We supply and maintain disinfection equipment in hospitals, and lease it by the ward. We need a self-driving robot with a touchscreen that fills empty patient rooms with a fine, dry mist of hydrogen peroxide solution.

1. We expect to take 1,500 a year.
2. It carries 15 L of solution and turns at least 2 L/h into mist, which leaves at least 1 m above the floor. Whatever the solution wets must withstand it.
3. It sprays for 3 hours on one charge and travels at up to 1 m/s.
4. It stays within 650 mm in length and width and 1,350 mm in height, and weighs no more than 60 kg empty.
5. With a full tank it turns on the spot, climbs a 1:12 ramp, stands braked on it, and crosses 8 mm door sills.
6. It stops before stairs. One emergency stop halts travel and mist, even if one of its contacts fails.
7. It charges itself at our wall dock (29 V, 6 A). The dock has an infrared beacon and two sprung pins, 6 mm across, one above the other at 51 and 65 mm from the floor. They stand 30 mm out. Allow 25 mm of sideways error.
8. The touchscreen measures 12 inches and mounts on a VESA 75 pattern.
9. Staff fill it from a jug, lifted no higher than 1 m, behind a lock, and empty it into a 240 mm high bucket. A leak must not reach the electrics.
10. One technician changes the battery with the robot on its wheels.
11. Staff may pull back or lean down on its handle with 250 N.

The maker has its own metalworking, machining and assembly shops, and regular suppliers of plastics, rubber, castings, forgings, springs, electronics and surface treatment.

## Design

I take 50 kg as the working mass, so 65 kg with a full tank. A 1:12 ramp then pulls back with 65 × 9.81 × 0.083 = 53 N. Starting up it at 0.5 m/s² adds 33 N, and rolling drag about 13 N, so the wheels must push with roughly 100 N.

**Where the liquid sits**

Ultrasonic discs make a fine mist without compressed air, but they want a steady depth of liquid over them. In the tank itself the level would fall by about 270 mm. So the discs get their own shallow chamber, and a pump feeds it.

Putting that chamber under the tank would raise 15 kg of liquid by at least the chamber's 150 mm, and the mist would have to climb past the tank. I put the tank low and the chamber over it. The mist duct is then only 357 mm long.

The tank is 198 × 320 × 298 mm outside, with 4 mm walls. Less its flutes and corners it holds about 16 L up to the spouts. It is a closed HDPE body, so it is rotationally moulded. The pump gives 0.6 L/min. The atomizer uses at most 3 L/h, or 0.05 L/min, and a 2 mm bleed passes 0.2, so liquid always runs over a standpipe that holds 35 mm above the discs. When the pump stops, the bleed empties the chamber into the tank.

A 60 mm fan pushes air in behind a splash skirt, and the mist leaves through the head. Condensate runs back down the duct. Chamber, lid, duct and head cap are PP, the atomizer is 316 stainless, and the seals are EPDM, silicone or, under the chamber's lid, closed-cell foam. The ring under the cap, which leads the condensate back to the duct, is ABS. No wetted part is brass or copper.

**Keeping grip on six wheels**

To turn on the spot without swinging its tail out, the robot has its drive axle under the middle. A single castor behind would leave nothing in front to take the braking, so there are four castors. Six rigid wheels would lose their grip in the first dip, so the drive wheels are sprung, with 10 mm of travel each way.

Each wheel has two springs of 48 N. With about 4 kg of motor and carrier, a tyre presses with 96 + 40 = 136 N. Two tyres at a friction of 0.6 give 163 N on a dry floor. At the foot of a 1:12 ramp the wheels drop about 7 mm between the castors, and 132 N is left, still above the 100 N needed.

Between the battery's rail and the tyre there are 74 mm, too little for a geared motor in line with the wheel. I buy hub motors with 170 mm tyres. The ramp asks 100 × 0.085 / 2 = 4.3 N m of each, against 5 rated and 12 peak. Their 675 degrees a second gives 1 m/s. Spring-applied brakes of 4 N m hold 2 × 4 / 0.085 = 94 N against the ramp's 53.

Each motor's axle is clamped in a milled aluminium carrier, which slides on two 12 mm hardened rods in four ball bushes. The rods end in holes that one jig reams in chassis and deck, so they stand parallel. The chassis is 5 mm steel, which keeps weight low and takes the castors' threads. The deck is 5 mm aluminium on six pillars, and on it four 20 mm square posts carry mist chamber, upper covers and head.

**Peroxide over electronics**

Most of the electronics lie in the base, under the tank, so the base shell's lid is a basin. Its kerb is 8 mm high, and the cuffs round its openings are 10 mm, so an overfull basin spills over the kerb first. A scupper and pipe lead a leak through the base and onto the floor, and a sensor reports it.

The battery, 428 × 170 × 60 mm, slides in between two extruded rails. Over it runs a drawer with computer, motor driver, power board and control board. Both plug into a bulkhead as they are pushed home. I prefer that to boards screwed to the chassis, which could only be reached by lifting off the tank. One trunk cable runs up to the deck, and its leads climb beside a front post, the hoses all lie behind it, and the motor leads have slack for the suspension.

The stop button has two contacts, and each drops its own relay. The relays are in series, so either one cuts drives and spray and closes the brakes.

**Covers**

At 1,500 a year, injection moulds suit the covers. Formed sheet would need its tabs, lugs and rebates added afterwards. Most are ABS with 3.6 mm walls that meet in half-laps. The lower body is split into left and right so that its inner tabs leave the mould. Brackets are laser-cut steel, bent and zinc-plated.

The handle is also moulded, but four screws take its load through the shell into a 3 mm steel bracket on the frame. A backward pull of 250 N, 65 mm above the top plate, bends that bracket with 16.3 N m. Over 140 mm of width that is 77 MPa, where DC01 steel yields at 140 or more.

**Putting it together, and getting back in**

Running gear, rails and bulkhead go onto the chassis first, then deck, base shell and skirt. Tank, mist chamber, lower shells and top plate follow. The upper cover, with handle and screen, is built on the bench as one hood and set down and held by two screws; its leads part in a plug. Duct and head come next, then drawer and battery.

For the battery, two screws free the rear cover and four the gate. The atomizer's discs are harder to reach: head, duct, hood and then eight lid screws. I accept that for a closed, sealed mist path.

**Against the brief**

- **Capacity and mist:** 15 L is met, with about 16 L. The atomizer is rated at 3 L/h; output is to be tested. The outlets lie above 1.18 m: met. Resistance to the solution is to be tested, above all that of the head's ABS ring.
- **Running time:** 24 V × 30 Ah / 240 W = 3.0 h. That leaves nothing spare for an ageing battery, so 3 hours aren't shown: the draw must be measured and a battery of more than 30 Ah fitted before release. A full tank outlasts a charge.
- **Speed:** 1 m/s is met by the motors, but only forward over floor that the depth camera has seen.
- **Size:** 557 × 550 × 1,203 mm over the rear safety edge: met. The mass is an estimate, to be weighed.
- **Ramp and turning:** the ramp is met by calculation on a dry floor; turning with a full tank is to be tested.
- **Sills:** missed from a standstill with a full tank. I estimate 160 to 170 N for 8 mm, about all the grip there is. The robot must take sills rolling, at 0.3 m/s, which is to be tested. To start against one it needs larger castor wheels or more spring load on its tyres, still to be worked out.
- **Stairs:** ahead of a trailing castor the floor sensor has 241 - 148 = 93 mm in hand. At 0.5 m/s, braking at 1.8 m/s² after 20 ms, the robot stops in 79. On its brakes alone, when full, it slows at (94 + 13) / 65 = 1.6 m/s² and needs about 86, which leaves little for the brakes' own delay. Where only the floor sensors watch, the control board must therefore limit it to 0.4 m/s, not the 0.5 that the program still allows: 0.4² / (2 × 1.6) = 0.050 m and 8 mm for the 20 ms leave the brakes 35 mm, or nearly 90 ms. From 1 m/s they need 1² / (2 × 1.6) = 0.31 m plus their delay; whether the depth camera sees an edge from that far off has to be worked out. To be tested.
- **Emergency stop:** met by the circuit, where either contact is enough; to be tested with each contact bridged in turn.
- **Dock:** the flat of the strips between screw heads allows a 6 mm pin 28 mm of error: met. The strips lie 282 - 261 = 21 mm inside the safety edge, so the 30 mm pins reach them. In height a pin has only 2 mm to spare on its strip, so that and homing on the beacon are to be tested.
- **Screen:** a 12.1-inch panel on VESA 75: met.
- **Filling and emptying:** the locked hatch tops out at 839 mm, and the drain hose leaves at 281 mm: met. Leak protection is to be tested with water.
- **Battery change:** met, with six screws.
- **Handle:** missed for a backward pull with the wheels held. The bracket is strong enough and the moulding is to be tested, but a pull of about 218 × 148 / 945 = 34 N already starts to rock the empty robot on its springs, and about 490 × 148 / 945 = 77 N can tip it over. It is a handle for wheeling the robot on the level with the brakes released. Before the robot's release the grip must come lower and the rear support go further out, to more than 250 / 490 = 0.51 of the grip's height behind the middle instead of 0.16, with a reserve for the unweighed mass. With 275 mm ahead of the middle, the 650 mm allow a grip height of at most 375 / 0.51 = 735 mm; the floor sensors must stay outside the support and the charging strips within reach of the dock's 30 mm pins, and the tail will swing in turns. Leaning down is met as to tipping: 250 × 0.092 = 23 N m at the handle's rear edge, against 490 × 0.148 = 73.

Other weak spots remain. The lidar sees less than 120 degrees through its slot, and there is no bumper in front. Before release a touch-sensitive one must be added that stops the drives; its depth and the speed near people have to be worked out together, and it shares the 650 - 557 = 93 mm left in length with the handle's rear support. None of these changes is in the model yet: it still has the high grip and the short rear support, and it lacks the bumper. The 0.3 mm seam over the skirt is finer than the mouldings' scatter, so the skirt is lined up by hand. The 5 V bar lamp shares its plug type with the 24 V pump and fan, and only their places on the board keep them apart. The lamp must get a plug that fits no other socket.

design.py (build123d, millimetres) builds the pieces and their assembly, and ends with product, the parts list, where each made piece names the folder of its shop programs. Its other words: bodies: what moves as one, the first standing still; joins: how the copies of a body hold; joints: a tree, each at 0 in the pose drawn; stops: copies that meet at the end of a range; rolls: how it runs on the floor; springs: their two ends; cables: drawn only; order: each copy with the way it comes from, and how far; show: about six seconds of the product at work; along: threaded on before the wire is fixed; carries: the load of its use; yearly: how many are made in a year; spec: the ratings, loads, sizes and flows of such a product; drives: what moves each axis; tools: tool points with their payload. Part 1 of 5:

FILE: design.py
"""Mist disinfection robot: 15 L tank, ultrasonic atomizer, 12-inch screen, two sprung hub wheels with brakes, and four castors. The front is +X."""
import math
from functools import cache

from build123d import *


# Skin: every level section is a rounded square of four cubic arcs.
FULLNESS = 0.69  # length of the arcs' handles
WALL, LIP, LAP, SEAM = 3.6, 1.7, 5, 0.3  # cover wall, its half-lap lip, that lip's length, and the gap at a seam
THIN = 2.5  # wall of the small mouldings
BOND = 0.1  # glue line
DRAFT, PRESS = 1, 0.08  # PRESS: oversize of plastic sleeves in reamed holes
SKIRT_Z, SKIRT_TOP, BASE_TOP = 25, 82, 250
SKIRT_HALF, BASE_HALF, BASE_TOP_HALF = 271, 275, 272  # half width at those heights
WAIST_Z, WAIST_X, WAIST_Y = 570, 207, 193
LEAN_X, LEAN_Y = 0.048, 0.044  # the body narrows by so much for each mm of height
FLARE_Z, FLARE_HALF, FLARE_FADE, FLARE_BLEND = 268, 270, 65, 3  # where the flare meets the base, the height over which it dies away, and its rounding
TILT = 13  # of shoulder and screen
SHOULDER_Z = 927
CREASE, CROWN = (4, 195, 177), (46, 155, 144)  # foot and top of the shoulder: height over its seam, half length, half width
BAND_LOW = [(-230, 712), (-110, 692), (-20, 671), (75, 638), (150, 599), (185, 581), (230, 568)]  # edges of the black band, as (x, z)
BAND_HIGH = [(-230, 752), (-110, 720), (-20, 690), (75, 649), (150, 613), (185, 600), (230, 591)]
ARC_Z, ARC_END_X, ARC_DEPTH = 234, -20, 7
ARC_TIP, ARC_TAPER = 6, 70  # its ends narrow to that height over this length
SONAR_Z, SONAR_PITCH, SONAR_PORT = 177, 20, 13
SONAR_ANGLES = (-50, -30, -10, 10, 30, 50, 140, -140)
DOOR = [(-42, 313), (-53, 638), (-300, 676), (-300, 307)]  # corners, as (x, z)
DOOR_R, DOOR_LAP, DOOR_GAP, DOOR_LOCK_Z = 30, 7, 0.8, 626
HATCH_X, HATCH_Z, HATCH_W, HATCH_H, HATCH_GAP, HATCH_LOCK_Z = -10, 795, 118, 88, 1.2, 808
STRIP = [(252, 27), (268, 22), (298, 11), (360, 8), (450, 7.5), (548, 9)]  # front strip, as (z, half width)
STRIP_T, BAR_Z, BAR_W, BAR_H = 2, 416, 10, 100
CAMERA_Z, HOOD_W, HOOD_H, HOOD_X, PANE_T = 556, 76, 28, 213, 1
PANEL_W, PANEL_Z, PANEL_T, PANEL_BEVEL = 120, 704, 2.8, 5
STOP_Z, GAUGE_Z, GAUGE_W, GAUGE_H = 856, 752, 20, 38
SLOT_Z, SLOT_W, SLOT_H = 62, 150, 14  # the lidar looks through here
BEZEL_Z, BEZEL_LOW_W, BEZEL_TOP_W = 40, 200, 176
HANDLE = [(-125, 130, 852, 949), (-180, 125, 875, 947), (-215, 121, 894, 946), (-240, 118, 914, 945)]  # x, half width, bottom, top
HANDLE_CORNER, HANDLE_END_R, HANDLE_WALL = 14, 12, 4
GRIP_X, GRIP_W = -218, 190  # opening in the handle's top
WEEP_Y, WEEP_W = 100, 8  # notches that drain the handle
INTAKE_Z, INTAKE_H, INTAKE_W, INTAKE_PITCH, INTAKE_SLOTS, MAT_T = 916, 34, 5, 8, 11, 6  # the fan's air comes in through the handle's pocket and a filter mat
SCREEN_L, SCREEN_W, SCREEN_T, SCREEN_SEAM, SCREEN_RIM = 228, 272, 17, 11, 11
REVEAL_H, REVEAL_DEPTH = 2.5, 0.8  # groove under the bezel
SCREEN_AT, SCREEN_RISE = 55, 67  # along and above the shoulder's seam
PLINTH_AT, PLINTH_L, PLINTH_W = 42, 170, 200
NECK_X, NECK_L, NECK_W, NECK_R, COLLAR_TOP, NECK_TOP = -91, 86, 148, 15, 1040, 1099
NECK_SCREW_Z, NECK_SCREW_PITCH, NECK_HOLE_D = 1052, 36, 5
NECK_LCD_Z, NECK_LCD_W, NECK_LCD_H = 1070, 94, 52
HEAD_R, RING_Z, RING_TOP, HEAD_TOP, HEAD_SONAR_Z = 117, 1144, 1163, 1203, 1130
BOWL_FOOT_R, BOWL_KNEE, BOWL_BLEND = 76, 1112, 14
CAP_BAND, CAP_BAND_R, CAP_LEDGE, CAP_TOP_R, DISH_R, DISH_DEPTH = 17, 109, 4, 64, 52, 3
OUTLET_R, OUTLETS, NOZZLE_D, NOZZLE_BORE, OUTLET_L, OUTLET_W = 85, 6, 24, 15, 26, 9
HEAD_SCREW_R, HEAD_SCREW_ANGLES = 97, (45, 135, 225, 315)


def four(x, y, at=(0, 0)):
    return [(at[0] + sx * x, at[1] + sy * y) for sx in (1, -1) for sy in (1, -1)]


def polar(radius, angle, along=0):
    """A point on a circle, or so far along its tangent."""
    c, s = math.cos(math.radians(angle)), math.sin(math.radians(angle))
    return radius * c - along * s, radius * s + along * c


def ears(size):
    """The screws of a flanged connector of that height and width."""
    return [(0, s * (size[1] / 2 + 7)) for s in (1, -1)]


# Running gear
CHASSIS_Z, CHASSIS_T, CHASSIS_R = 100, 5, 262
CHASSIS_TOP = CHASSIS_Z + CHASSIS_T
DECK_Z, PLATE_T, DECK_R = 249, 5, 248
DECK_TOP = DECK_Z + PLATE_T
LID_TOP = DECK_TOP + WALL
WHEEL_D, WHEEL_W, WHEEL_Y = 170, 45, 190
AXLE_Z, AXLE_D, AXLE_FLATS = WHEEL_D / 2, 17, 14
TRAVEL, STOP_T, STOP_RING_D, STOP_BORE = 10, 6, 28, 14.5
ROD_X, ROD_Y, ROD_D = 48, 140, 12  # hardened h6 shafting
PEG_D, PEG_L, PEG_PLAY, PEG_LEAD = 9, 4, 0.02, 0.3  # each rod's ends stand in holes that one jig reams in chassis and deck
RODS = four(ROD_X, ROD_Y)
CARRIER_L, CARRIER_T, STEM_W, ARM_LOW, ARM_HIGH = 128, 30, 50, 36, 100  # heights over the axle
WINDOW_L, WINDOW_H, CORNER_R, SHOULDER_R = 60, 36, 7, 3
CLAMP_T, CLAMP_GAP = 20, 1
CLAMP_SCREWS = four(17, 8)  # M5, tightened to 4 N m
BUSH_D, BUSH_L, BUSH_PLAY, BUSH_PROUD = 21, 30, 0.03, 4  # linear ball bush 12 x 21 x 30; the upper one stands proud and centres the spring
SPRING_D, SPRING_WIRE, SPRING_COILS, SPRING_FREE = 28, 2.5, 11, 90  # 48 N each at 1.85 N/mm: soft, so that a sill or a dip shifts little load between tyres and castors
SPRING_Z = AXLE_Z + ARM_HIGH
PILLAR_FLATS, PILLAR_L = 14, DECK_Z - CHASSIS_TOP
BAR_TAP, BAR_DRILL = 14, 17  # depths of the M6 holes in the ends of pillars, rods and posts
PILLARS = four(150, 175) + [(0, 234), (0, -234)]
CASTOR_X, CASTOR_Y = 168, 123  # as far out as the floor sensor on each one's track allows
CASTORS = four(CASTOR_X, CASTOR_Y)
CASTOR_D, CASTOR_TRAIL, CASTOR_SWING, CASTOR_PLATE = 75, 20, 60, 3
CASTOR_HOLES = four(30.75, 25.75)  # top plate 77 x 67
CASTOR_BOLTS = [(x + u, y + v) for x, y in CASTORS for u, v in CASTOR_HOLES]
SKIRT_POSTS, SKIRT_HOLE_D = four(62, 238), 6.2  # M5, with room for the moulding's shrinkage
LID_SCREWS, LID_HOLE_D = four(120, 195), 6.2  # M5, with room for the moulding's shrinkage

# Battery and electrics: the battery, and over it a drawer with all the base's electronics, slide out backward between two rails.
SHEET = 2
FOAM_T, FOAM_SET = 3, 2  # closed-cell foam, free and squeezed
BATTERY_L, BATTERY_W, BATTERY_H, SLIDE_PLAY = 428, 170, 60, 0.5
GATE_X, GATE_TOP = -240, 184  # the gate shuts the rails' rear ends, the bulkhead their front ends
RAIL_L, RAIL_T, RAIL_H, RAIL_GROOVE, RAIL_TAP = BATTERY_L + FOAM_SET, 8, 68, 4, 12
BULKHEAD_X, BULKHEAD_TOP = GATE_X + RAIL_L, 238
RAIL_X, RAIL_Y = GATE_X + RAIL_L / 2, BATTERY_W / 2 + SLIDE_PLAY + RAIL_T / 2
RAIL_FOOT_HOLES, RAIL_END_HOLES, END_PLATE_W = (-95, 0, 95), (10, 50), 2 * RAIL_Y + 16
RAIL_FEET = [(RAIL_X + u, s * RAIL_Y) for s in (1, -1) for u in RAIL_FOOT_HOLES]
RAIL_ENDS = [(s * RAIL_Y, CHASSIS_TOP + v) for s in (1, -1) for v in RAIL_END_HOLES]
PAD_L, PAD_W, PAD_R, PAD_Y = 44, 40, 6, 57
DRAWER_Z, DRAWER_W = CHASSIS_TOP + BATTERY_H + 2, BATTERY_W + 2 * RAIL_GROOVE
DRAWER_NOSE_W, DRAWER_NOSE_TOP, DRAWER_PULL_W, DRAWER_PULL_TOP = 160, 235, 110, 181
BATTERY_PLUG, BATTERY_PLUG_Z = (14, 36), CHASSIS_TOP + BATTERY_H / 2  # height and width; both plugs mate as battery and drawer are pushed home
DRAWER_PLUG, DRAWER_PLUG_Z = (24, 132), 218
COVER_Z, COVER_W, COVER_H, COVER_LAP = 169.5, 224, 137, 6  # the opening in the back of the base
COVER_SCREWS, COVER_WELL_D, COVER_SONAR_ANGLES = [(74, 175), (-74, 175)], 14, (170, 190)
STANDOFF, BOARD_T, BOARD_EDGE, BOARD_R = 6, 1.6, 5, 3
BOARD_Z = DRAWER_Z + SHEET + STANDOFF
COMPUTER_X, DRIVER_X, POWER_X, CONTROL_X = -188, -89, 15, 115
POWER_L, CONTROL_L, BOARD_W = 104, 88, 150
POWER_HOLES, CONTROL_HOLES = [four(length / 2 - BOARD_EDGE, BOARD_W / 2 - BOARD_EDGE) for length in (POWER_L, CONTROL_L)]
BOARD_POSTS = [(x + u, v) for x, mounts in ((POWER_X, POWER_HOLES), (CONTROL_X, CONTROL_HOLES)) for u, v in mounts]
SPRAY_L, SPRAY_W, SPRAY_Z = 110, 70, 740
SPRAY_HOLES = four(SPRAY_L / 2 - BOARD_EDGE, SPRAY_W / 2 - BOARD_EDGE)
COMPUTER_H, DRIVER_H, BAY_HOLES = 44, 31, four(35, 68)
BAY_SOCKETS, BAY_SOCKET_X, BAY_SOCKET_L, BAY_SOCKET_H = (-54, -36, -18, 18, 36, 54), 41, 10, 12
BAY_SCREWS = [(x + u, v) for x in (COMPUTER_X, DRIVER_X) for u, v in BAY_HOLES]
LIDAR_X, LIDAR_HOLES = 225, four(22, 36)
CLIFF_HALF, CLIFF_TRACKS = SKIRT_HALF - 13, (CASTOR_Y, 225)  # floor sensors along the skirt's rim: on each castor's track and outside the drive wheels', in front and behind
CLIFF_L, CLIFF_W, CLIFF_H, CLIFF_PITCH, CLIFF_BOSS_D = 29, 13, 13.5, 37, 6.5
CLIFF_TOP = SKIRT_Z + 0.5 + CLIFF_H  # their lenses lie in the skirt's underside
EDGE_Z, EDGE_H, EDGE_T, EDGE_W, EDGE_LEAD_Y, EDGE_LEAD_D = 35.5, 10, 10, 290, 80, 4  # the safety edge across the back
SPEAKER_X, SPEAKER_HOLES = -190, [(0, 42), (0, -42)]
LIDAR_FLANGE, EAR_T = 4, 2  # under the screws of the lidar, and of floor sensors and speaker
CHARGE_X, CHARGE_T, CHARGE_W, CHARGE_Z = -258, 20, 136, 40
CHARGE_SCREWS, CHARGE_SINK = [(CHARGE_X + CHARGE_T / 2, y) for y in (45, -45)], 9
CONTACT_Z, CONTACT_L, CONTACT_W, CONTACT_T, CONTACT_PITCH = (51, 65), 100, 10, 3, 70
BEACON_Y, BEACON_Z, BEACON_D = 57, 58, 6
BAY_WAYS, GROMMET_D, GROMMET_BORE = [(232, 62), (232, -62)], 20, 15  # cable ways through the chassis
SMALL_PLUG, BIG_PLUG = (20, 16, 11), (30, 26, 18)  # in-line connectors under the chassis: the socket's length, width and height
SHELL_PLUG, SKIRT_PLUG, MOTOR_PLUG = (165, 34), (110, 0), (75, 64)
TRUNK, BREAKER_PLUG = DECK_SOCKETS = (160, 122), (-160, 122)  # sealed sockets join the base to what stands on it
RISER = (152, 85)  # where the trunk climbs beside the post
DECK_SOCKET_D, DECK_SOCKET_TAIL, DECK_PLUG_THREAD, DECK_PLUG_H = 29, 12, (33, 2), 58
SERVICE_X, SERVICE_FOOT, SERVICE_TOP, BREAKER_Z, BREAKER_PITCH = -190, 27, 440, 370, 42
RELEASE_Z, RELEASE_D = 420, 16  # the switch that frees the brakes
MAGNET_Y, MAGNET_Z, MAGNET_D, MAGNET_T = 24, 345, 12, 3
SERVICE_SCREWS = [(SERVICE_X + 17, y) for y in (MAGNET_Y, -MAGNET_Y)]
BOOST_Z, BOOST_PITCH = 650, 86

# The base shell's lid is a basin over the electrics, which drains through the floor
RIB, KERB_INSET, KERB_H, CUFF_H = 2.2, 22, 8, 10  # a cuff stands round each opening, higher than the kerb
CUFF_TOP = LID_TOP + CUFF_H
BLISTER_D, BLISTER_H = 15, 4.5  # room over the deck's screws
CRADLE_H, CRADLE_LIP = 14, 10
CRADLE = [((0, s * y), length, RIB) for s in (1, -1) for y, length in ((15, 110), (85, 202), (108, 202))] + [((0, s * 147), RIB, 34) for s in (1, -1)]  # ribs under the tank: centre, length, width
SCUPPER, WASTE_D, WASTE_WALL, WASTE_SOCKET_L, WASTE_Z = (-88, -128), 25, 2, 14, SKIRT_Z - 2

# Upper frame
POST, POST_X, POST_Y = 20, 118, 125
POSTS = four(POST_X, POST_Y)
TOP_Z = 875
TOP_TOP = TOP_Z + PLATE_T
SHELF_TOP, SHELF_T, SHELF_SCREW_Z, PANEL_SCREW_Z = 612, 3, 595, 780
TAB_X, TAB_Y = (-25, 45), 172
TABS = [(x, s * TAB_Y) for x in TAB_X for s in (1, -1)]
WELL_D, WELL_FLOOR = 15, 3
LUG_X, LUG_Z, LUG_T, LUG_REACH = 233, 298, 2.2, 7  # a screw in front and one behind join the lower shells' lugs
LUGS = [(LUG_X, 0), (-LUG_X, 0)]
NECK_FEET = four(15, 86, (NECK_X, 0))
NECK_BOSSES = four(24, 55)
VESA, INSERT_D, INSERT_L = four(37.5, 37.5), 5, 6  # VESA 75, M4
HANDLE_BRACKET_X, HANDLE_BRACKET_T, HANDLE_BOSS_Y, HANDLE_BOSS_Z, HANDLE_BOSS_PITCH, GUSSET_X = -170, 3, 60, 900, 12, -189
HANDLE_BOSSES = four(HANDLE_BOSS_Y, HANDLE_BOSS_PITCH / 2, (0, HANDLE_BOSS_Z))
HOOD_SCREWS = [(NECK_X - 22, y) for y in (48, -48)]  # reached through the collar once the head is off
HOOD_PLUG_X, HOOD_PLUG = -31, (14, 40)  # mates as the hood is set down
HOOD_PLUG_L, HOOD_PLUG_W = HOOD_PLUG
HOOD_PLUG_SCREWS = [(HOOD_PLUG_X + u, v) for u, v in ears(HOOD_PLUG)]
ANTENNAS, ANTENNA_L, ANTENNA_T = [(0, 100), (0, -100)], 80, 0.6  # in the screen's housing
CAMERA_X, CAMERA_H, CAMERA_PITCH = 187, 18, 40
NECK_WAY, SCREEN_WAY_D, KEY_D = (0, 50), 26, 10  # cable ways, and holes for a driver
PANEL_WAY, PANEL_SLOT_Z = (-70, BOOST_Z), 797

# Plugs on the boards
POWER_PLUGS = {"battery": (-41, -8), "charge": (-43, -23), "cells": (-45, -52), "drive": (-32, 67), "spray": (12, 67), "stop": (46, 22), "release": (46, -14), "brakes": (46, 4),
               "screen": (28, -23), "computer": (28, -40), "link": (6, -68)}
CONTROL_PLUGS = {"link": (-14, -68), "dock right": (-36, -34), "dock left": (-36, -20), "speaker": (-36, 0), "driver": (-36, 18),
                 "computer": (36, -54), "skirt": (36, -24), "sonars": (36, 6), "arc": (36, 28), "trunk": (10, 66)}
SPRAY_PLUGS = {"pump": (-38, 27), "fan": (-27, 27), "probe": (-14, 27), "neck": (2, 27), "sonar": (19, 27), "gauge": (36, 27),
               "boost": (-46, 0), "leak": (-10, -27), "bar": (4, -27), "supply": (32, -27), "trunk": (48, 2)}

# Liquid and mist
TANK_L, TANK_W, TANK_H, TANK_WALL, TANK_EDGE = 198, 320, 298, 4, 15
TANK_Z = LID_TOP + CRADLE_H
TANK_TOP = TANK_Z + TANK_H
SUMP_X, SUMP, SUMP_DEPTH, SUMP_TOP, SUMP_R, SUMP_BLEND = -TANK_L / 2 - 4, 48, 12, 34, 8, 1  # a nose at the tank's foot, whose outlet lies level with the floor
DRAIN, DRAIN_BORE, DRAIN_PILOT, DRAIN_BOSS_L, DRAIN_THREAD = (-140, -52), 10, 14, 15, (16.66, 1.337)  # G3/8 with a flat face, for a union nut
WASHER_T, WASHER_SET = 2, 1.6  # its EPDM washer, free and squeezed
DRAIN_HOSE_D, DRAIN_HOSE_BORE, DRAIN_HOSE_R, DRAIN_HOSE_TOP, DRAIN_HOSE_END = 16, 12, 32, 480, -270
DRAIN_Z = TANK_Z + TANK_WALL + DRAIN_BORE / 2
TIE_X, TIE_Y, TANK_BAR_W, TANK_BAR_T = 116, 26, 20, 10
TIES, TANK_BAR_L = four(TIE_X, TIE_Y), 2 * TIE_X + TANK_BAR_W
FILLER, FILLER_D, FILLER_STEP_D, FILLER_KEY, FILLER_THREAD = (HATCH_X, -118), 40, 47, 3, (38, 3)
CUP_L, CUP_BACK, CUP_TOP, CUP_KNEE, CUP_Z, CUP_SEAT_D = HATCH_W + 6, -80, 815, 738, 712, 60  # the funnel behind the hatch
OVERFLOW, OVERFLOW_D = (-20, 70), 25
STANDPIPE_D, STANDPIPE_OFF, BLEED_D, BLEED_OFF = 16, -4, 2, 7.5  # both open into the spout; the bleed passes 0.2 L/min at most
SUCTION, SUCTION_D, SUCTION_WALL, SUCTION_TOP = (-35, 120), 8, 1, 700
PROBE, PROBE_D = (50, -105), 25
SEAL_WALL, SEAL_FLANGE, SEAL_SQUEEZE = 2.5, 3, 0.3  # grommets; the squeeze is on each face
CHAMBER, CHAMBER_L, CHAMBER_W, CHAMBER_Z, CHAMBER_TOP, CHAMBER_RIM = (-38, 15), 200, 156, 624, 774, 14
CHAMBER_FEET = four(50, 58, CHAMBER)
CHAMBER_SCREWS = four(39, CHAMBER_W / 2 + 7, (CHAMBER[0] + 21, CHAMBER[1])) + four(CHAMBER_L / 2 + 7, 55, CHAMBER)
CHAMBER_R, GASKET_HOLE = 20, 7.5
LID_Z = CHAMBER_TOP + FOAM_SET
ATOMIZER, ATOMIZER_H, ATOMIZER_HOLES = (-38, -12), 40, four(81, 28)
ATOMIZER_Z = CHAMBER_Z + THIN + 10
LIQUID_DEPTH = 35  # over the discs
FAN, FAN_HOLES = (26, 50), four(25, 25)  # 60 mm fan, clear of the discs' fountains
FEED, GLAND, GLAND_D = (-85, 66), (-45, 68), 6
PUMP, PUMP_HOLES, PUMP_AXIS, PUMP_HEAD, BARB_Y, BARB_TOP = (10, 128), [(-22, 26), (-22, -26)], 32, 20, 12, 76
DUCT_D, DUCT_WALL, DUCT_TOP = 63, 2, 1135

CLEAR = {3: 3.4, 4: 4.5, 5: 5.5, 6: 6.6, 8: 9}
PILOT, SMALL_PILOT = 2.8, 2.3  # for 3.5 and 2.9 mm tapping screws
CLINCH = {4: (5.4, 7.9), 5: (6.4, 8.7)}  # shank and body
STANDOFF_D = 4.2
LOCK_D, LOCK_FLATS, LOCK_HEAD, LOCK_GRIP, LOCK_PAD, LOCK_PLAY = 19, 16, 23, 16.2, 4, 0.4  # 19 mm cam lock
STOP_D, STOP_PAD = 22, 3  # 22 mm panel button
FAR = 400  # beyond every cover
UP = (Align.CENTER, Align.CENTER, Align.MIN)
DOWN = (Align.CENTER, Align.CENTER, Align.MAX)
CUT, KEEP = Mode.SUBTRACT, Mode.INTERSECT


def tan(degrees):
    return math.tan(math.radians(degrees))


def level(z):
    return Plane.XY.offset(z)


def at(x, y, z, way=(0, 0, 1), x_dir=None):
    """A place whose z points along way."""
    return Plane((x, y, z), x_dir=x_dir, z_dir=way).location


def tilted(rise):
    """The shoulder's slope, so far over its seam and centred on the body."""
    return level(SHOULDER_Z + rise / math.cos(math.radians(TILT))).rotated((0, TILT, 0))


def slab(x=(-FAR, FAR), y=(-FAR, FAR), z=(-FAR, 1300)):
    return Solid.make_box(x[1] - x[0], y[1] - y[0], z[1] - z[0], Plane((x[0], y[0], z[0])))


def under_slope(rise):
    return tilted(rise).location * slab(z=(-900, 0))


def pin(start, way, length, d, draft=0):
    """A round post of diameter d at its start, that widens by its draft along way."""
    plane = Plane(start, z_dir=way)
    return Solid.make_cone(d / 2, d / 2 + length * tan(draft), length, plane) if draft else Solid.make_cylinder(d / 2, length, plane)


def pins(points, z0, z1, d, draft=0):
    """Upright posts, d across at z0."""
    return [pin((x, y, z0), (0, 0, z1 - z0), abs(z1 - z0), d, draft) for x, y in points]


def pilots(points, mouth, end, d=PILOT):
    """Cored holes for tapping screws."""
    return pins(points, mouth, end, d, -0.5)


def section(a, b, plane):
    """A rounded square, 2a long and 2b wide."""
    quarter = [(a, 0), (a, FULLNESS * b), (FULLNESS * a, b), (0, b)]
    arcs = [Edge.make_bezier(*[(sx * x, sy * y) for x, y in quarter[::sx * sy]]) for sx, sy in ((1, 1), (-1, 1), (-1, -1), (1, -1))]
    return plane * Face(Wire(arcs))


@cache
def lofted(*rows):
    """A solid through level sections (z, half length, half width)."""
    with BuildPart() as body:
        loft([section(a, b, level(z)) for z, a, b in rows], ruled=len(rows) == 2)
    return body.part


def drafted(centre, length, width, radius, z0, z1, draft=0, inset=0):
    """A round-cornered box of those sizes at z0, that narrows by its draft toward z1."""
    with BuildPart() as box:
        with BuildSketch(Plane((*centre, z0))):
            RectangleRounded(length - 2 * inset, width - 2 * inset, radius - inset)
        extrude(amount=abs(z1 - z0), dir=(0, 0, z1 - z0), taper=draft)
    return box.part


def turned(points, radius=0):
    """An outline in (r, z), revolved."""
    with BuildPart() as body:
        with BuildSketch(Plane.XZ) as outline:
            Polygon(*points, align=None)
            if radius:
                fillet(outline.vertices().filter_by(lambda v: v.X > 0.01), radius)
        revolve(axis=Axis.Z)
    return body.part


def prism(plane, points, radius=0, grow=0, depth=FAR, both=True):
    """A round-cornered outline, run square to its plane."""
    with BuildPart() as body:
        with BuildSketch(plane) as outline:
            Polygon(*points, align=None)
            if radius:
                fillet(outline.vertices(), radius)
            if grow:
                offset(amount=grow)
        extrude(amount=depth, dir=plane.z_dir, both=both)
    return body.part


def window(plane, u, v, width, height, radius, depth=FAR):
    return prism(plane, [(u + su * width / 2, v + sv * height / 2) for su, sv in ((-1, -1), (1, -1), (1, 1), (-1, 1))], radius, depth=depth, both=False)


def folded(line, t, width):
    """Sheet t thick along a centre line in (x, z), bent at one thickness inside."""
    spots = [Vector(p) for p in line]
    ways = [(b - a).normalized() for a, b in zip(spots, spots[1:])]
    lefts = [Vector(-w.Y, w.X) for w in ways]
    mitres = [lefts[0], *[(a + b) / (1 + a.dot(b)) for a, b in zip(lefts, lefts[1:])], lefts[-1]]
    turns = [math.copysign(1, a.cross(b).Z) for a, b in zip(ways, ways[1:])]
    with BuildPart() as sheet:
        with BuildSketch(Plane.XZ):
            with BuildLine():
                faces = [FilletPolyline(*[p + m * side * t / 2 for p, m in zip(spots, mitres)], radius=[t * (1.5 - side * turn / 2) for turn in turns]) for side in (1, -1)]
                for end in (0, -1):
                    Line(spots[end] + mitres[end] * t / 2, spots[end] - mitres[end] * t / 2)
            make_face()
        extrude(amount=width / 2, both=True)
    return sheet.part


# ---------------------------------------------------------------- Skin

def cone_row(z, inset=0):
    return z, WAIST_X - LEAN_X * (z - WAIST_Z) - inset, WAIST_Y - LEAN_Y * (z - WAIST_Z) - inset


def flare_halves(z):
    """Half length and half width of the flared body, which rounds off into the base."""
    fade = math.exp((FLARE_Z - z) / FLARE_FADE) * max(1 - ((z - FLARE_Z) / (WAIST_Z - FLARE_Z)) ** 2, 0)
    flare = [half + (FLARE_HALF - foot) * fade for half, foot in zip(cone_row(z)[1:], cone_row(FLARE_Z)[1:])]
    return [-FLARE_BLEND * math.log(math.exp(-half / FLARE_BLEND) + math.exp(-base_row(z)[1] / FLARE_BLEND)) for half in flare]


def flare_row(z, inset=0):
    """The body's section at z, moved inward square to the skin."""
    lean = math.atan(flare_halves(z - 0.5)[0] - flare_halves(z + 0.5)[0])
    return z - inset * math.sin(lean), *[half - inset * math.cos(lean) for half in flare_halves(z)]


def base_row(z, inset=0):
    half = BASE_HALF + (BASE_TOP_HALF - BASE_HALF) * (z - SKIRT_TOP) / (BASE_TOP - SKIRT_TOP) - inset
    return z, half, half


def skirt_row(z, inset=0):
    half = SKIRT_HALF + (BASE_HALF - SKIRT_HALF) * (z - SKIRT_Z) / (SKIRT_TOP - SKIRT_Z) - inset
    return z, half, half


def skirt_skin(inset, z0=0, z1=CHASSIS_Z):
    return lofted(skirt_row(z0, inset), skirt_row(z1, inset))


def base_skin(inset, z0, z1):
    return lofted(base_row(z0, inset), base_row(z1, inset))


def upper_skin(inset):
    return lofted(cone_row(480, inset), cone_row(1100, inset))


def lower_skin(inset):
    return lofted(*[flare_row(z, inset) for z in (200, 222, 238, 249, 257, 264, 271, 279, 289, 302, 320, 344, 374, 412, 458, 512, 572, 640, 715, 790)])


def crown_section(rise, inset=0):
    share = (rise - CREASE[0]) / (CROWN[0] - CREASE[0])
    return section(*[foot + (top - foot) * share - inset for foot, top in zip(CREASE[1:], CROWN[1:])], tilted(rise))


@cache
def top_skin(inset, rise=CROWN[0]):
    """The upper body with its shoulder, up to a height over the seam."""
    with BuildPart() as crown:
        loft([crown_section(h, 1.35 * inset) for h in (-20, rise)], ruled=True)
        add(under_slope(-10))
        add(upper_skin(inset), mode=KEEP)
    return crown.part


@cache
def below(edge, rise=0):
    """All that lies under the "low" or the "high" edge of the band."""
    points = [(x, z + rise) for x, z in {"low": BAND_LOW, "high": BAND_HIGH}[edge]]
    with BuildPart() as region:
        with BuildSketch(Plane.XZ):
            with BuildLine():
                Spline(*points)
                Polyline(points[-1], (FAR, points[-1][1]), (FAR, 0), (-FAR, 0), (-FAR, points[0][1]), points[0])
            make_face()
        extrude(amount=FAR, both=True)
    return region.part


def on_base(angle, z, inset=0):
    """A place on the base's wall: z points out of it and y up."""
    c, s = math.cos(math.radians(angle)), math.sin(math.radians(angle))
    r = base_row(z)[1] / (abs(c) ** 2.5 + abs(s) ** 2.5) ** 0.4
    out = Vector(c * abs(c) ** 0.5, s * abs(s) ** 0.5).normalized()
    return Plane(Vector(r * c, r * s, z) - out * inset, x_dir=(-out.Y, out.X, 0), z_dir=out).location


def on_rim(side, y, z, half=CLIFF_HALF):
    """A place along the skirt's rim, in front (side 1) or behind: z points up and y inward."""
    x = side * (half ** 2.5 - abs(y) ** 2.5) ** 0.4
    return Location((x, y, z), (0, 0, math.degrees(math.atan2(y * abs(y) ** 0.5, x * abs(x) ** 0.5)) + 90))


def on_flank(x, z):
    """A place on the upper body's right flank: z points out of it, x up along it and y astern."""
    point, out = upper_skin(0).find_intersection_points(Axis((x, 0, z), (0, -1, 0)))[-1]
    return Plane(point, x_dir=Vector(0, 0, 1) - out * out.Z, z_dir=out).location


FRONT, BACK, RIGHT = Plane.YZ, Plane((0, 0, 0), (0, -1, 0), (-1, 0, 0)), Plane.XZ  # each faces outward, with y up
SLOPE = tilted(0).location
SONARS, COVER_SONARS = [[on_base(angle, SONAR_Z, 0.8) for angle in angles] for angles in (SONAR_ANGLES, COVER_SONAR_ANGLES)]
HEAD_SONAR = at(NECK_X + HEAD_R - 3.6, 0, HEAD_SONAR_Z, (1, 0, 0), (0, 0, 1))
ARC_LEAD = on_base(76, ARC_Z + 8, ARC_DEPTH)
CLIFFS = [on_rim(side, s * y, CLIFF_TOP) for s in (1, -1) for side in (1, -1) for y in CLIFF_TRACKS[::side]]  # each side from front to back
CLIFF_SCREWS = [tuple((place * Pos(s * CLIFF_PITCH / 2, 0, 0)).position)[:2] for place in CLIFFS for s in (1, -1)]
EDGE_LEAD = on_rim(-1, EDGE_LEAD_Y, EDGE_Z, skirt_row(EDGE_Z)[1])
DOOR_LOCK = Vector(0.9 - cone_row(DOOR_LOCK_Z)[1], 0, DOOR_LOCK_Z)  # seats, sunk just under the skin
HATCH_LOCK = Vector(HATCH_X, 1.1 - cone_row(HATCH_LOCK_Z)[2], HATCH_LOCK_Z)
STOP_SEAT = Vector(cone_row(STOP_Z)[1] - 0.7, 0, STOP_Z)
HATCH_SILL = HATCH_Z - HATCH_H / 2
HINGE = on_flank(HATCH_X + HATCH_W / 2, HATCH_Z)  # at the hatch's front edge, which leaves the sill free for the funnel
HINGE_W, HINGE_DROP, HINGE_DEPTH = 30, 26, 9.5
GAUGE = at(cone_row(GAUGE_Z)[1], 0, GAUGE_Z, (1, 0, LEAN_X), (0, 1, 0))
GAUGE_PAD = 2.6
HEAD_SCREWS = [polar(HEAD_SCREW_R, angle) for angle in HEAD_SCREW_ANGLES]
CHARGE_PORT = (0, sum(CONTACT_Z) / 2, CHARGE_W - 8, 32, 5)


def lock_hole(seat, way):
    """The cam lock's hole with its two flats, and the spot face for its head."""
    with BuildPart() as hole:
        with BuildSketch(Plane(seat, x_dir=(0, 0, 1), z_dir=way)):
            Circle(LOCK_D / 2 + 0.1)
            Rectangle(2 * LOCK_D, LOCK_FLATS + 0.2, mode=KEEP)
        extrude(amount=-2 * LOCK_PAD)
        add(pin(seat, way, 3, LOCK_HEAD + 0.5))
    return hole.part


def bezel_outline(grow=0):
    top = SKIRT_TOP + 8
    return prism(FRONT, [(-BEZEL_LOW_W / 2, BEZEL_Z), (BEZEL_LOW_W / 2, BEZEL_Z), (BEZEL_TOP_W / 2 - 2, top), (2 - BEZEL_TOP_W / 2, top)], 4, grow, both=False)


def lidar_slot(grow=0):
    return window(FRONT, 0, SLOT_Z, SLOT_W + 2 * grow, SLOT_H + 2 * grow, 3 + grow)


def make_skirt(drilled=True):
    with BuildPart() as skirt:
        add(skirt_skin(0, SKIRT_Z, SKIRT_TOP - SEAM))
        fillet(skirt.edges().group_by(Axis.Z)[0], 5)
        add(skirt_skin(WALL, SKIRT_Z + WALL), mode=CUT)
        add(bezel_outline(SEAM) - skirt_skin(LIP + BOND), mode=CUT)
        add([lidar_slot(0.5) & slab(x=(240, FAR)), window(BACK.offset(240), *CHARGE_PORT)], mode=CUT)
        add(pins(SKIRT_POSTS, CHASSIS_Z, SKIRT_Z + 1, WELL_D + 2, DRAFT))  # posts up to the chassis
        add(pins(SKIRT_POSTS, CHASSIS_Z - WELL_FLOOR, 0, WELL_D + 2 - 2 * THIN, DRAFT) + pins(SKIRT_POSTS, 0, FAR, SKIRT_HOLE_D), mode=CUT)
        with BuildSketch(level(SKIRT_Z - 1)):  # floor openings
            with Locations(*CASTORS):
                Circle(CASTOR_SWING)
            with Locations((0, WHEEL_Y), (0, -WHEEL_Y)):
                RectangleRounded(WHEEL_D - 10, WHEEL_W + 16, 10)
            with Locations(*[Pos(0, 0, -CLIFF_TOP) * place for place in CLIFFS]):
                RectangleRounded(CLIFF_L + 0.8, CLIFF_W + 0.8, 1)
            with Locations(SCUPPER):
                Circle(WASTE_D / 2 + 1)
            with Locations((SPEAKER_X, 0)):
                with GridLocations(9, 0, 6, 1):
                    SlotOverall(50, 4, rotation=90)
        extrude(amount=WALL + 1.5, mode=CUT, taper=DRAFT)
        add(pins(CLIFF_SCREWS, CLIFF_TOP - EAR_T, SKIRT_Z + WALL - 1, CLIFF_BOSS_D, DRAFT))  # the floor sensors' bosses
        add(pilots(CLIFF_SCREWS, CLIFF_TOP - EAR_T, SKIRT_Z + WALL, SMALL_PILOT), mode=CUT)
        if drilled:
            add(EDGE_LEAD * pin((0, 0, 0), (0, 1, 0), 2 * WALL, EDGE_LEAD_D), mode=CUT)
    return skirt.part


def make_lidar_bezel():
    with BuildPart() as bezel:
        add(skirt_skin(0, SKIRT_Z, SKIRT_TOP - SEAM))
        add(bezel_outline(), mode=KEEP)
        add([skirt_skin(LIP), lidar_slot()], mode=CUT)
    return bezel.part


def make_lidar_window():
    with BuildPart() as pane:
        add(skirt_skin(0.3))
        add(lidar_slot(-BOND), mode=KEEP)
        add(skirt_skin(0.3 + LIP), mode=CUT)
    return pane.part


def arc_outline(grow=0):
    """The light arc from the side."""
    end, low = ARC_END_X - grow, ARC_Z - grow
    return prism(RIGHT, [(end, BASE_TOP - ARC_TIP - grow), (end + ARC_TAPER, low), (FAR, low), (FAR, FAR), (end - 3, FAR)])


def base_body(inset):
    """The base with its steps: a shallow one behind for the lower shells, a deep one in front for the light arc."""
    start, top = SKIRT_TOP - 2 * inset, LID_TOP - inset
    with BuildPart() as body:
        add(base_skin(inset, start, BASE_TOP - inset))
        add(base_skin(inset + WALL + SEAM, SONAR_Z, top))
        add(arc_outline(inset), mode=CUT)
        add(base_skin(inset + ARC_DEPTH, SONAR_Z, top))
    return body.part


def sonar_ports(place):
    return [place * pin((0, y, -9), (0, 0, 1), 20, SONAR_PORT) for y in (SONAR_PITCH / 2, -SONAR_PITCH / 2)]


def kerb():
    half, lean = base_row(LID_TOP, KERB_INSET)[1], KERB_H * tan(DRAFT)
    outer, inner = [lofted((LID_TOP - 1, foot, foot), (LID_TOP + KERB_H, top, top)) for foot, top in ((half + lean, half), (half - RIB - lean, half - RIB))]
    return outer - inner


def cradle():
    """The tank stands on these ribs, between their raised ends."""
    with BuildPart() as seat:
        add(drafted((0, 0), TANK_L + 2, TANK_W + 2, 31, TANK_Z, TANK_Z + 2 * TANK_EDGE))
        fillet(seat.edges().group_by(Axis.Z)[0], TANK_EDGE)
    return [drafted(centre, length, width, 0.5, TANK_Z + CRADLE_LIP, LID_TOP - 1, -0.5, 0.2) - seat.part for centre, length, width in CRADLE]


LID_PARTING, SCUPPER_Z, SCUPPER_D, WASTE_SOCKET_D = DECK_TOP + WALL / 2, DECK_TOP - WASTE_SOCKET_L, WASTE_D - 2 * WASTE_WALL, WASTE_D + 2 * BOND + 2 * RIB
CUFFS = [(LID_SCREWS + SERVICE_SCREWS, LID_HOLE_D), (TIES, CLEAR[8]), (DECK_SOCKETS, 46)]


def cover_outline(grow=0):
    """The opening that battery and drawer leave by."""
    return window(BACK.offset(220), 0, COVER_Z, COVER_W + 2 * grow, COVER_H + 2 * grow, 6 + grow)


def make_base_shell(drilled=True):
    with BuildPart() as shell:
        add(base_body(0))
        add(base_body(WALL), mode=CUT)
        add([cover_outline(), cover_outline(COVER_LAP + SEAM) - base_skin(LIP + BOND, SKIRT_Z, FLARE_Z)], mode=CUT)
        add([kerb(), *cradle(), *pins(PILLARS + RODS, LID_TOP + WALL, LID_TOP - 1, BLISTER_D + 2 * RIB, 10)])  # the basin
        add([drafted((SERVICE_X + SERVICE_FOOT / 2 + 1, y), SERVICE_FOOT - 2, RIB, 0.5, CUFF_TOP, LID_TOP - 1, -0.5) for _, y in SERVICE_SCREWS])
        add([drafted(post, POST + 3, POST + 3, 2, CUFF_TOP, LID_TOP - 1, -0.5, -RIB) for post in POSTS])
        add([drafted(post, POST + 3, POST + 3, 2, LID_PARTING, z, -0.5) for post in POSTS for z in (DECK_Z, CUFF_TOP + 1)], mode=CUT)
        for points, d in CUFFS:
            add(pins(points, CUFF_TOP, LID_TOP - 1, d + 2 * RIB, 0.5))
            add(pins(points, LID_PARTING, DECK_Z, d, 0.5) + pins(points, LID_PARTING, CUFF_TOP + 1, d, 0.5), mode=CUT)
        add(pins([SCUPPER], SCUPPER_Z, LID_PARTING, WASTE_SOCKET_D, 0.5))
        add(pins([SCUPPER], DECK_TOP, SCUPPER_Z, WASTE_D + BOND, 0.5) + pins(PILLARS + RODS, DECK_TOP + BLISTER_H, DECK_Z, BLISTER_D, DRAFT), mode=CUT)
        if drilled:
            add([port for place in SONARS for port in sonar_ports(place)] + [ARC_LEAD * pin((0, 0, -6), (0, 0, 1), 8, 5)] + pins([SCUPPER], DECK_TOP, LID_TOP, SCUPPER_D), mode=CUT)
    return shell.part


def cover_wells(inset=0):
    return [pin((GATE_X - SHEET - inset, y, z), (-1, 0, 0), 40, COVER_WELL_D - 2 * inset, DRAFT) for y, z in COVER_SCREWS]


def make_base_cover(drilled=True):
    """Lies in the base shell's rebate, screwed to the gate."""
    with BuildPart() as cover:
        add(base_skin(0, SKIRT_Z, FLARE_Z))
        add(cover_outline(COVER_LAP), mode=KEEP)
        add(base_skin(LIP, SKIRT_Z, FLARE_Z) - cover_outline(-DOOR_GAP), mode=CUT)
        add(base_skin(WALL - DOOR_GAP, SKIRT_Z, FLARE_Z) - cover_wells(), mode=CUT)
        add(cover_wells(THIN), mode=CUT)
        drill(FRONT, COVER_SCREWS, CLEAR[5])  # wide, so that the rebate places the cover
        if drilled:
            add([port for place in COVER_SONARS for port in sonar_ports(place)], mode=CUT)
    return cover.part


def make_light_arc():
    with BuildPart() as arc:
        add(base_skin(0, ARC_Z, BASE_TOP))
        add(base_skin(WALL - BOND, SONAR_Z, FLARE_Z), mode=CUT)
        add(arc_outline(-BOND) - slab(x=(-FAR, ARC_END_X + SEAM)), mode=KEEP)
    return arc.part


@cache
def door_outline(grow=0):
    return prism(RIGHT, DOOR, DOOR_R, grow)


def front_openings(grow=0):
    """Behind the front strip: the camera's view and the light bar's lamp."""
    return [window(FRONT, 0, CAMERA_Z, HOOD_W - 12 + 2 * grow, HOOD_H - 10 + 2 * grow, 3), window(FRONT, 0, BAR_Z, BAR_W + 1 + 2 * grow, BAR_H + 2 + 2 * grow, 0.5)]


def shelf_tab(x):
    """Lies on the shelf, under a screw."""
    tip, draft = TAB_Y - 8, 0.55
    with BuildPart() as tab:
        with BuildSketch(Plane((x, tip, SHELF_TOP + WELL_FLOOR / 2), (1, 0, 0), (0, 1, 0))):
            Rectangle(22, WELL_FLOOR - 2 * 12 * tan(draft))
        extrude(amount=40, taper=-draft)
        with BuildSketch(level(SHELF_TOP)):
            with Locations((x, tip)):
                SlotOverall(2 * (TAB_Y - tip) + CLEAR[5], CLEAR[5], rotation=90)
        extrude(amount=5, both=True, mode=CUT)
        add(upper_skin(WALL / 2), mode=KEEP)
    return tab.part


def door_keeper():
    """The rib that the lock's cam turns behind."""
    with BuildPart() as rib:
        with BuildSketch(Plane((DOOR_LOCK.X + LOCK_GRIP - LOCK_PLAY, -LAP, DOOR_LOCK_Z + 31.5), (1, 0, 0), (0, 1, 0))):
            Rectangle(30, 2.2, align=(Align.MAX, Align.CENTER))
        extrude(amount=100, taper=-0.55)
    return rib.part


def hose_port(grow=0):
    """A notch in the rear seam, for the drain hose."""
    r = DRAIN_HOSE_D / 2 + 0.5 + grow
    return pin((-LUG_X, 0, DRAIN_Z), (-1, 0, 0), 60, 2 * r) + slab((-LUG_X - 60, -LUG_X), (-2 * r, 0), (DRAIN_Z - r, DRAIN_Z + r))


def seam_lug(x, tongue):
    """A rib that reaches across the seam."""
    draft, width, over = 0.55, 40, -1 if tongue else 1
    with BuildPart() as lug:
        with BuildSketch(Plane((x + math.copysign(width / 2 - LUG_REACH, x), -LUG_REACH, LUG_Z + over * LUG_T / 2), (1, 0, 0), (0, 1, 0))):
            Rectangle(width, LUG_T - 2 * LUG_REACH * tan(draft))
        extrude(amount=160, taper=-draft)
        add(lower_skin(WALL - 0.6), mode=KEEP)
        add(slab(y=(-FAR, -LAP if tongue else LAP + SEAM)) - lower_skin(WALL + SEAM), mode=CUT)
    return lug.part


def lower_half(tongue, drilled):
    """Two halves, so that tabs and keeper leave the mould. The tongue of one lies in the other's rebate, and two screws join their lugs"""
    foot = (BASE_TOP + SEAM, 800)
    with BuildPart() as shell:
        add(lower_skin(0))
        add(below("low", -BOND), mode=KEEP)
        add([door_outline(), slab(y=(-FAR, BOND / 2))], mode=CUT)
        add(lower_skin(WALL - LIP) & below("low", LAP))  # lips behind the band and the door
        add(slab(y=(-LAP, FAR), z=foot), mode=KEEP)
        if not tongue:
            add(lower_skin(LIP) & slab(y=(-FAR, LAP + SEAM)), mode=CUT)
        add(lower_skin(WALL) - door_keeper(), mode=CUT)
        add([door_outline(-DOOR_LAP), *front_openings(), hose_port()], mode=CUT)
        add([shelf_tab(x) for x in TAB_X] + [seam_lug(x, tongue) for x, _ in LUGS])
        if drilled:
            drill(level(LUG_Z), LUGS, CLEAR[4], 3 * LUG_T)
    return shell.part


def make_lower_shell_left(drilled=True):
    with BuildPart() as shell:
        add(lower_half(True, drilled))
    return shell.part


def make_lower_shell_right(drilled=True):
    with BuildPart() as shell:
        add(lower_half(False, drilled))
        mirror(about=Plane.XZ, mode=Mode.REPLACE)
    return shell.part

def make_rear_door():
    seats = [(SERVICE_X, y, MAGNET_Z) for y in (MAGNET_Y, -MAGNET_Y)]
    with BuildPart() as door:
        add(lower_skin(0))
        add(door_outline(-DOOR_GAP), mode=KEEP)
        add(lower_skin(LIP) - door_outline(-DOOR_LAP - DOOR_GAP), mode=CUT)
        bosses = [pin(seat, (-1, 0, 0), 50, MAGNET_D + 3.5, 0.5) for seat in seats] + [pin(DOOR_LOCK + (LOCK_PAD, 0, 0), (-1, 0, 0), 8, 28, 10)]
        add(lower_skin(WALL) - bosses, mode=CUT)
        add([pin(seat, (-1, 0, 0), MAGNET_T + BOND, MAGNET_D + 2 * BOND) for seat in seats] + [pin(seat, (-1, 0, 0), 50, MAGNET_D - 1, -0.7) & lower_skin(WALL - 0.3) for seat in seats], mode=CUT)
        add(lock_hole(DOOR_LOCK, (-1, 0, 0)), mode=CUT)
    return door.part


def strip_outline(grow=0):
    with BuildPart() as outline:
        with BuildSketch(FRONT):
            with BuildLine():
                side = Spline(*[(half + grow, z) for z, half in STRIP])
                Polyline(side @ 0, (0, STRIP[0][0]), (0, STRIP[-1][0]), side @ 1)
            make_face()
            mirror(about=Plane.YZ)
        extrude(amount=FAR, dir=(1, 0, 0))
    return outline.part


def hood(inset=0):
    with BuildPart() as body:
        with BuildSketch(FRONT.offset(HOOD_X - inset)):
            with Locations((0, CAMERA_Z)):
                RectangleRounded(HOOD_W - 2 - 2 * inset, HOOD_H - 2 - 2 * inset, 7 - inset)
        extrude(amount=-15, taper=-4)
    return body.part


def bar_outline(grow=0):
    return window(FRONT, 0, BAR_Z, BAR_W + 2 * grow, BAR_H + 2 * grow, 2 + grow)


def make_front_strip():
    with BuildPart() as strip:
        add(lower_skin(-STRIP_T - BOND))
        add(strip_outline(), mode=KEEP)
        add(hood())
        add([lower_skin(-BOND), hood(STRIP_T)], mode=CUT)
        add([bar_outline(BOND), window(FRONT, 0, CAMERA_Z, HOOD_W - 14, HOOD_H - 12, 3)], mode=CUT)
    return strip.part


def make_camera_window():
    with BuildPart() as pane:
        with BuildSketch():
            RectangleRounded(HOOD_W - 6, HOOD_H - 6, 5)
        extrude(amount=PANE_T)
    return pane.part


def make_light_bar():
    with BuildPart() as bar:
        add(lower_skin(-STRIP_T - 0.4))
        add(bar_outline(), mode=KEEP)
        add(lower_skin(-0.3), mode=CUT)
    return bar.part


def band_half(tongue):
    """Two halves, so that the melt fills them. Each is bonded to its own shell, and they meet as the shells do"""
    with BuildPart() as band:
        add(upper_skin(0) & below("high"))
        add(slab(y=(-FAR, BOND / 2)), mode=CUT)
        add(upper_skin(WALL - LIP) & below("high", LAP))  # lip behind the upper shell
        add([below("low"), upper_skin(LIP) & below("low", LAP + SEAM)], mode=CUT)
        add([upper_skin(WALL), slab(y=(-FAR, -LAP))], mode=CUT)
        if not tongue:
            add(upper_skin(LIP) & slab(y=(-FAR, LAP + SEAM)), mode=CUT)
    return band.part


def make_band_left():
    with BuildPart() as band:
        add(band_half(True))
    return band.part


def make_band_right():
    with BuildPart() as band:
        add(band_half(False))
        mirror(about=Plane.XZ, mode=Mode.REPLACE)
    return band.part


def panel_outline(grow=0):
    r, top = PANEL_W / 2 + grow, SHOULDER_Z + 60
    with BuildPart() as outline:
        with BuildSketch(FRONT.offset(100)):
            with BuildLine():
                arc = ThreePointArc((1 - r, PANEL_Z + PANEL_W / 2), (0, PANEL_Z - grow), (r - 1, PANEL_Z + PANEL_W / 2))
                Polyline(arc @ 1, (r + 1, top), (-r - 1, top), arc @ 0)
            make_face()
        extrude(amount=200, dir=(1, 0, 0))
    return outline.part


def hatch_outline(grow=0):
    return window(RIGHT.offset(140), HATCH_X, HATCH_Z, HATCH_W + 2 * grow, HATCH_H + 2 * grow, 5 + grow)


def panel_opening(grow=0):
    """Behind the front panel, for the stop button and the level display."""
    return window(FRONT.offset(150), 0, (STOP_Z + GAUGE_Z) / 2 - 6, 40 + 2 * grow, STOP_Z - GAUGE_Z + 50 + 2 * grow, 15)


def handle_holes():
    return [window(BACK.offset(150), y, HANDLE_BOSS_Z, 14, HANDLE_BOSS_PITCH + 14, 6.5, 60) for y in (HANDLE_BOSS_Y, -HANDLE_BOSS_Y)]


def intake_slots():
    return [window(BACK.offset(150), (k - (INTAKE_SLOTS - 1) / 2) * INTAKE_PITCH, INTAKE_Z, INTAKE_W, INTAKE_H, 2, 60) for k in range(INTAKE_SLOTS)]


def hatch_keeper():
    """The rib that the hatch shuts on and the lock's cam turns behind."""
    z, edge = HATCH_Z + HATCH_H / 2 - 6, HATCH_LOCK.Y + LOCK_GRIP - LOCK_PLAY
    with BuildPart() as rib:
        add(drafted((HATCH_X, edge - 15), 2, 30, 0.5, z, z + 110, -0.5))
        add(upper_skin(THIN + SEAM) & under_slope(-2), mode=KEEP)
    return rib.part


def make_upper_shell():
    """With shoulder, front panel, hatch, handle and screen it is one hood, which lifts off and bares the mist chamber."""
    with BuildPart() as shell:
        add(upper_skin(0) & under_slope(-BOND))
        add([below("high", SEAM), upper_skin(LIP) & below("high", LAP + 2 * SEAM)], mode=CUT)
        add(panel_outline(SEAM) - upper_skin(WALL / 2), mode=CUT)
        add(upper_skin(WALL) & under_slope(-WALL), mode=CUT)
        add(upper_skin(11) & slab(z=(TOP_Z, 1000)), mode=CUT)  # leaves a flange for the shoulder
        add([hatch_outline(HATCH_GAP), panel_opening(), *handle_holes(), *intake_slots()], mode=CUT)
        add(hatch_keeper())
    return shell.part


def make_hatch():
    with BuildPart() as hatch:
        add(upper_skin(0))
        add(hatch_outline(), mode=KEEP)
        hinge_pad = HINGE * slab((-HINGE_W / 2, HINGE_W / 2), (3, 28), (-WALL, -1.5))
        add(upper_skin(THIN) - [hinge_pad, pin(HATCH_LOCK + (0, LOCK_PAD, 0), (0, -1, 0), 6, 28, 10)], mode=CUT)
        add(lock_hole(HATCH_LOCK, (0, -1, 0)), mode=CUT)
    return hatch.part


def make_front_panel():
    seat = WALL / 2 - BOND
    with BuildPart() as panel:
        add(panel_outline())
        add(top_skin(seat - PANEL_T), mode=KEEP)
        rim = panel.edges().filter_by(GeomType.BSPLINE).filter_by(lambda edge: abs(edge.center().Y) > PANEL_W / 2 - 2 or edge.center().Z < PANEL_Z + PANEL_W / 2)
        chamfer(rim, PANEL_T - seat, PANEL_BEVEL)
        pads = [pin(STOP_SEAT - (STOP_PAD, 0, 0), (1, 0, 0), 5, 32, 10), GAUGE * drafted((0, 0), GAUGE_W + 8, GAUGE_H + 8, 2, -GAUGE_PAD, 0, -10)]
        add(top_skin(seat, CROWN[0] + 5) - pads, mode=CUT)
        add([pin(STOP_SEAT - (10, 0, 0), (1, 0, 0), 20, STOP_D + 0.3), pin(STOP_SEAT, (1, 0, 0), 3, 29, 10), window(FRONT, 0, GAUGE_Z, GAUGE_W + 1, GAUGE_H + 1, 1)], mode=CUT)
    return panel.part


@cache
def handle_body(inset):
    with BuildPart() as body:
        for x, half, low, high in HANDLE:
            with BuildSketch(FRONT.offset(x + inset)):
                with Locations((0, (low + high - 0.4 * inset) / 2)):
                    RectangleRounded(2 * (half - inset), high - low - 1.6 * inset, HANDLE_CORNER - inset)
        loft()
        fillet(body.faces().sort_by(Axis.X)[0].edges(), HANDLE_END_R - inset)
    return body.part


def grip_opening():
    return prism(level(HANDLE[-1][3] - 5), [(GRIP_X, -GRIP_W / 2), (0, -GRIP_W / 2 - 4), (0, GRIP_W / 2 + 4), (GRIP_X, GRIP_W / 2)], 20, depth=20, both=False)


def weep_holes():
    return [upper_skin(-4) & slab(y=(y - WEEP_W / 2, y + WEEP_W / 2), z=(0, HANDLE_BOSS_Z)) for y in (WEEP_Y, -WEEP_Y)]


def make_handle():
    seats = [(HANDLE_BRACKET_X, y, z) for y, z in HANDLE_BOSSES]
    foot, top = HANDLE_BOSS_Z + HANDLE_BOSS_PITCH / 2, HANDLE[-1][3]
    with BuildPart() as handle:
        add(handle_body(0))
        add([handle_body(HANDLE_WALL), upper_skin(-BOND), grip_opening(), *weep_holes()], mode=CUT)
        with BuildPart():  # on each side two bosses, their web and a gusset up to the grip take a hand's weight
            with BuildSketch(FRONT.offset(GUSSET_X)):
                with Locations((HANDLE_BOSS_Y, foot), (-HANDLE_BOSS_Y, foot)):
                    Rectangle(RIB, top - foot, align=(Align.CENTER, Align.MIN))
            extrude(amount=-55, taper=-0.5)
            add(prism(RIGHT, [(GRIP_X - 1, top), (GUSSET_X, foot + 3), (0, foot + 3), (0, top + 5), (GRIP_X - 1, top + 5)]), mode=CUT)
            with BuildSketch(FRONT.offset(HANDLE_BRACKET_X)):
                with Locations((HANDLE_BOSS_Y, HANDLE_BOSS_Z), (-HANDLE_BOSS_Y, HANDLE_BOSS_Z)):
                    Rectangle(THIN, HANDLE_BOSS_PITCH)
            extrude(amount=-70, taper=-0.5)
            add([pin(seat, (-1, 0, 0), 70, 11, 0.5) for seat in seats])
            add(handle_body(HANDLE_WALL / 2), mode=KEEP)
        add([pin(seat, (-1, 0, 0), 62, 4.4, -0.5) & handle_body(HANDLE_WALL - 0.5) for seat in seats], mode=CUT)
    return handle.part


COVER_RISE = CROWN[0] - THIN - SEAM  # floor of the recess for the top cover


def collar(inset=0):
    return drafted((NECK_X, 0), NECK_L + 5, NECK_W + 5, NECK_R + 2.5, COLLAR_TOP - inset, SHOULDER_Z, -0.6, inset)


def make_shoulder():
    with BuildPart() as shoulder:
        add(top_skin(0) - under_slope(0))
        with BuildPart(mode=CUT):
            loft([section(CROWN[1] - 4 + flare, CROWN[2] - 4 + flare, tilted(COVER_RISE + 5 * flare)) for flare in (0, 1)], ruled=True)
        add(panel_outline(SEAM) - top_skin(WALL / 2, CROWN[0] + 5), mode=CUT)
        add(collar() - under_slope(COVER_RISE - 1))
        add([top_skin(WALL, COVER_RISE - 3), collar(3)], mode=CUT)
        add([drafted((NECK_X, 0), DUCT_D + 5, NECK_W - 5, 5, COLLAR_TOP + 1, COLLAR_TOP - 5, -DRAFT), drafted((55, 0), 140, 104, 3, 1000, SHOULDER_Z, DRAFT)], mode=CUT)  # ways for the duct and the brackets
    return shoulder.part


def plinth(inset=0):
    with BuildPart() as body:
        rows = ((COVER_RISE + 1 - 2 * inset, 0), (SCREEN_RISE - inset, 7))
        loft([section(PLINTH_L / 2 - inset - lean, PLINTH_W / 2 - inset - lean, Plane((PLINTH_AT, 0, z))) for z, lean in rows], ruled=True)
    return body.part


def make_top_cover():
    """Bedded in sealant all round the shoulder's opening, so that what runs down the collar stays outside."""
    with BuildPart() as cover:
        extrude(section(CROWN[1] - 5, CROWN[2] - 5, Plane((-COVER_RISE * tan(TILT), 0, COVER_RISE))), THIN, dir=(0, 0, 1))
        add(plinth())
        add([plinth(THIN), drafted((-155, 0), 200, NECK_W + 9, NECK_R + 2, 0, SCREEN_RISE)], mode=CUT)  # the notch is for the collar
        add(pins([(SCREEN_AT + u, v) for u, v in VESA], 0, FAR, CLEAR[4]) + pins([(SCREEN_AT, 0)], 0, FAR, SCREEN_WAY_D), mode=CUT)
    return cover.part


DISPLAY_Z, DISPLAY_T, DISPLAY_L, DISPLAY_W = 9.5, 5.5, 206, 260  # the 12.1-inch panel in its housing
CUSHIONS, CUSHION_L, CUSHION_W, CUSHION_R, CUSHION_T = four(78, 105), 20, 15, 5, 10  # foam pads press it against the bezel
BEZEL_SCREWS, BEZEL_BOSS_D, BEZEL_HEAD_Z, BEZEL_SEAT_Z = four(106.4, 120), 6, 3, 5.5  # the bezel's bosses stand in sockets of the back
ANDROID_SCREWS, SINK_D = four(48, 22), 6.8  # countersunk M3


def screen_tub(inset=0):
    return drafted((0, 0), SCREEN_L, SCREEN_W, 6, SCREEN_SEAM + inset, inset, 12, inset)


def screen_reveal():
    return drafted((0, 0), SCREEN_L, SCREEN_W, 6, SCREEN_SEAM + 1, 0, -DRAFT, REVEAL_DEPTH + 0.4)


def make_screen_back():
    with BuildPart() as back:
        add(screen_tub())
        add([screen_tub(THIN), slab(z=(SCREEN_SEAM - REVEAL_H, SCREEN_T)) - screen_reveal()], mode=CUT)
        add(pins(VESA, INSERT_L + 2, 1, 2 * INSERT_D, DRAFT))
        add([drafted(centre, *size, 0.5, DISPLAY_Z - 0.5, 1, -DRAFT) for s in (1, -1) for centre, size in (((s * 95, 0), (1.5, 220)), ((0, s * 118), (160, 1.5)))])  # ribs under the panel
        add(pins(BEZEL_SCREWS, BEZEL_SEAT_Z + 2.5, 1, BEZEL_BOSS_D + 3, DRAFT))
        add(pins(VESA, -1, DISPLAY_Z, INSERT_D) + pins([(0, 0)], -1, 5, SCREEN_WAY_D), mode=CUT)
        add(pins(BEZEL_SCREWS, BEZEL_SEAT_Z, DISPLAY_Z, BEZEL_BOSS_D + 0.1, DRAFT) + pins(BEZEL_SCREWS, BEZEL_HEAD_Z, -1, BEZEL_BOSS_D, DRAFT), mode=CUT)
        add(pins(BEZEL_SCREWS + ANDROID_SCREWS, -1, DISPLAY_Z, CLEAR[3]) + pins(ANDROID_SCREWS, THIN, -1, SINK_D - 2 * THIN, 45), mode=CUT)
    return back.part
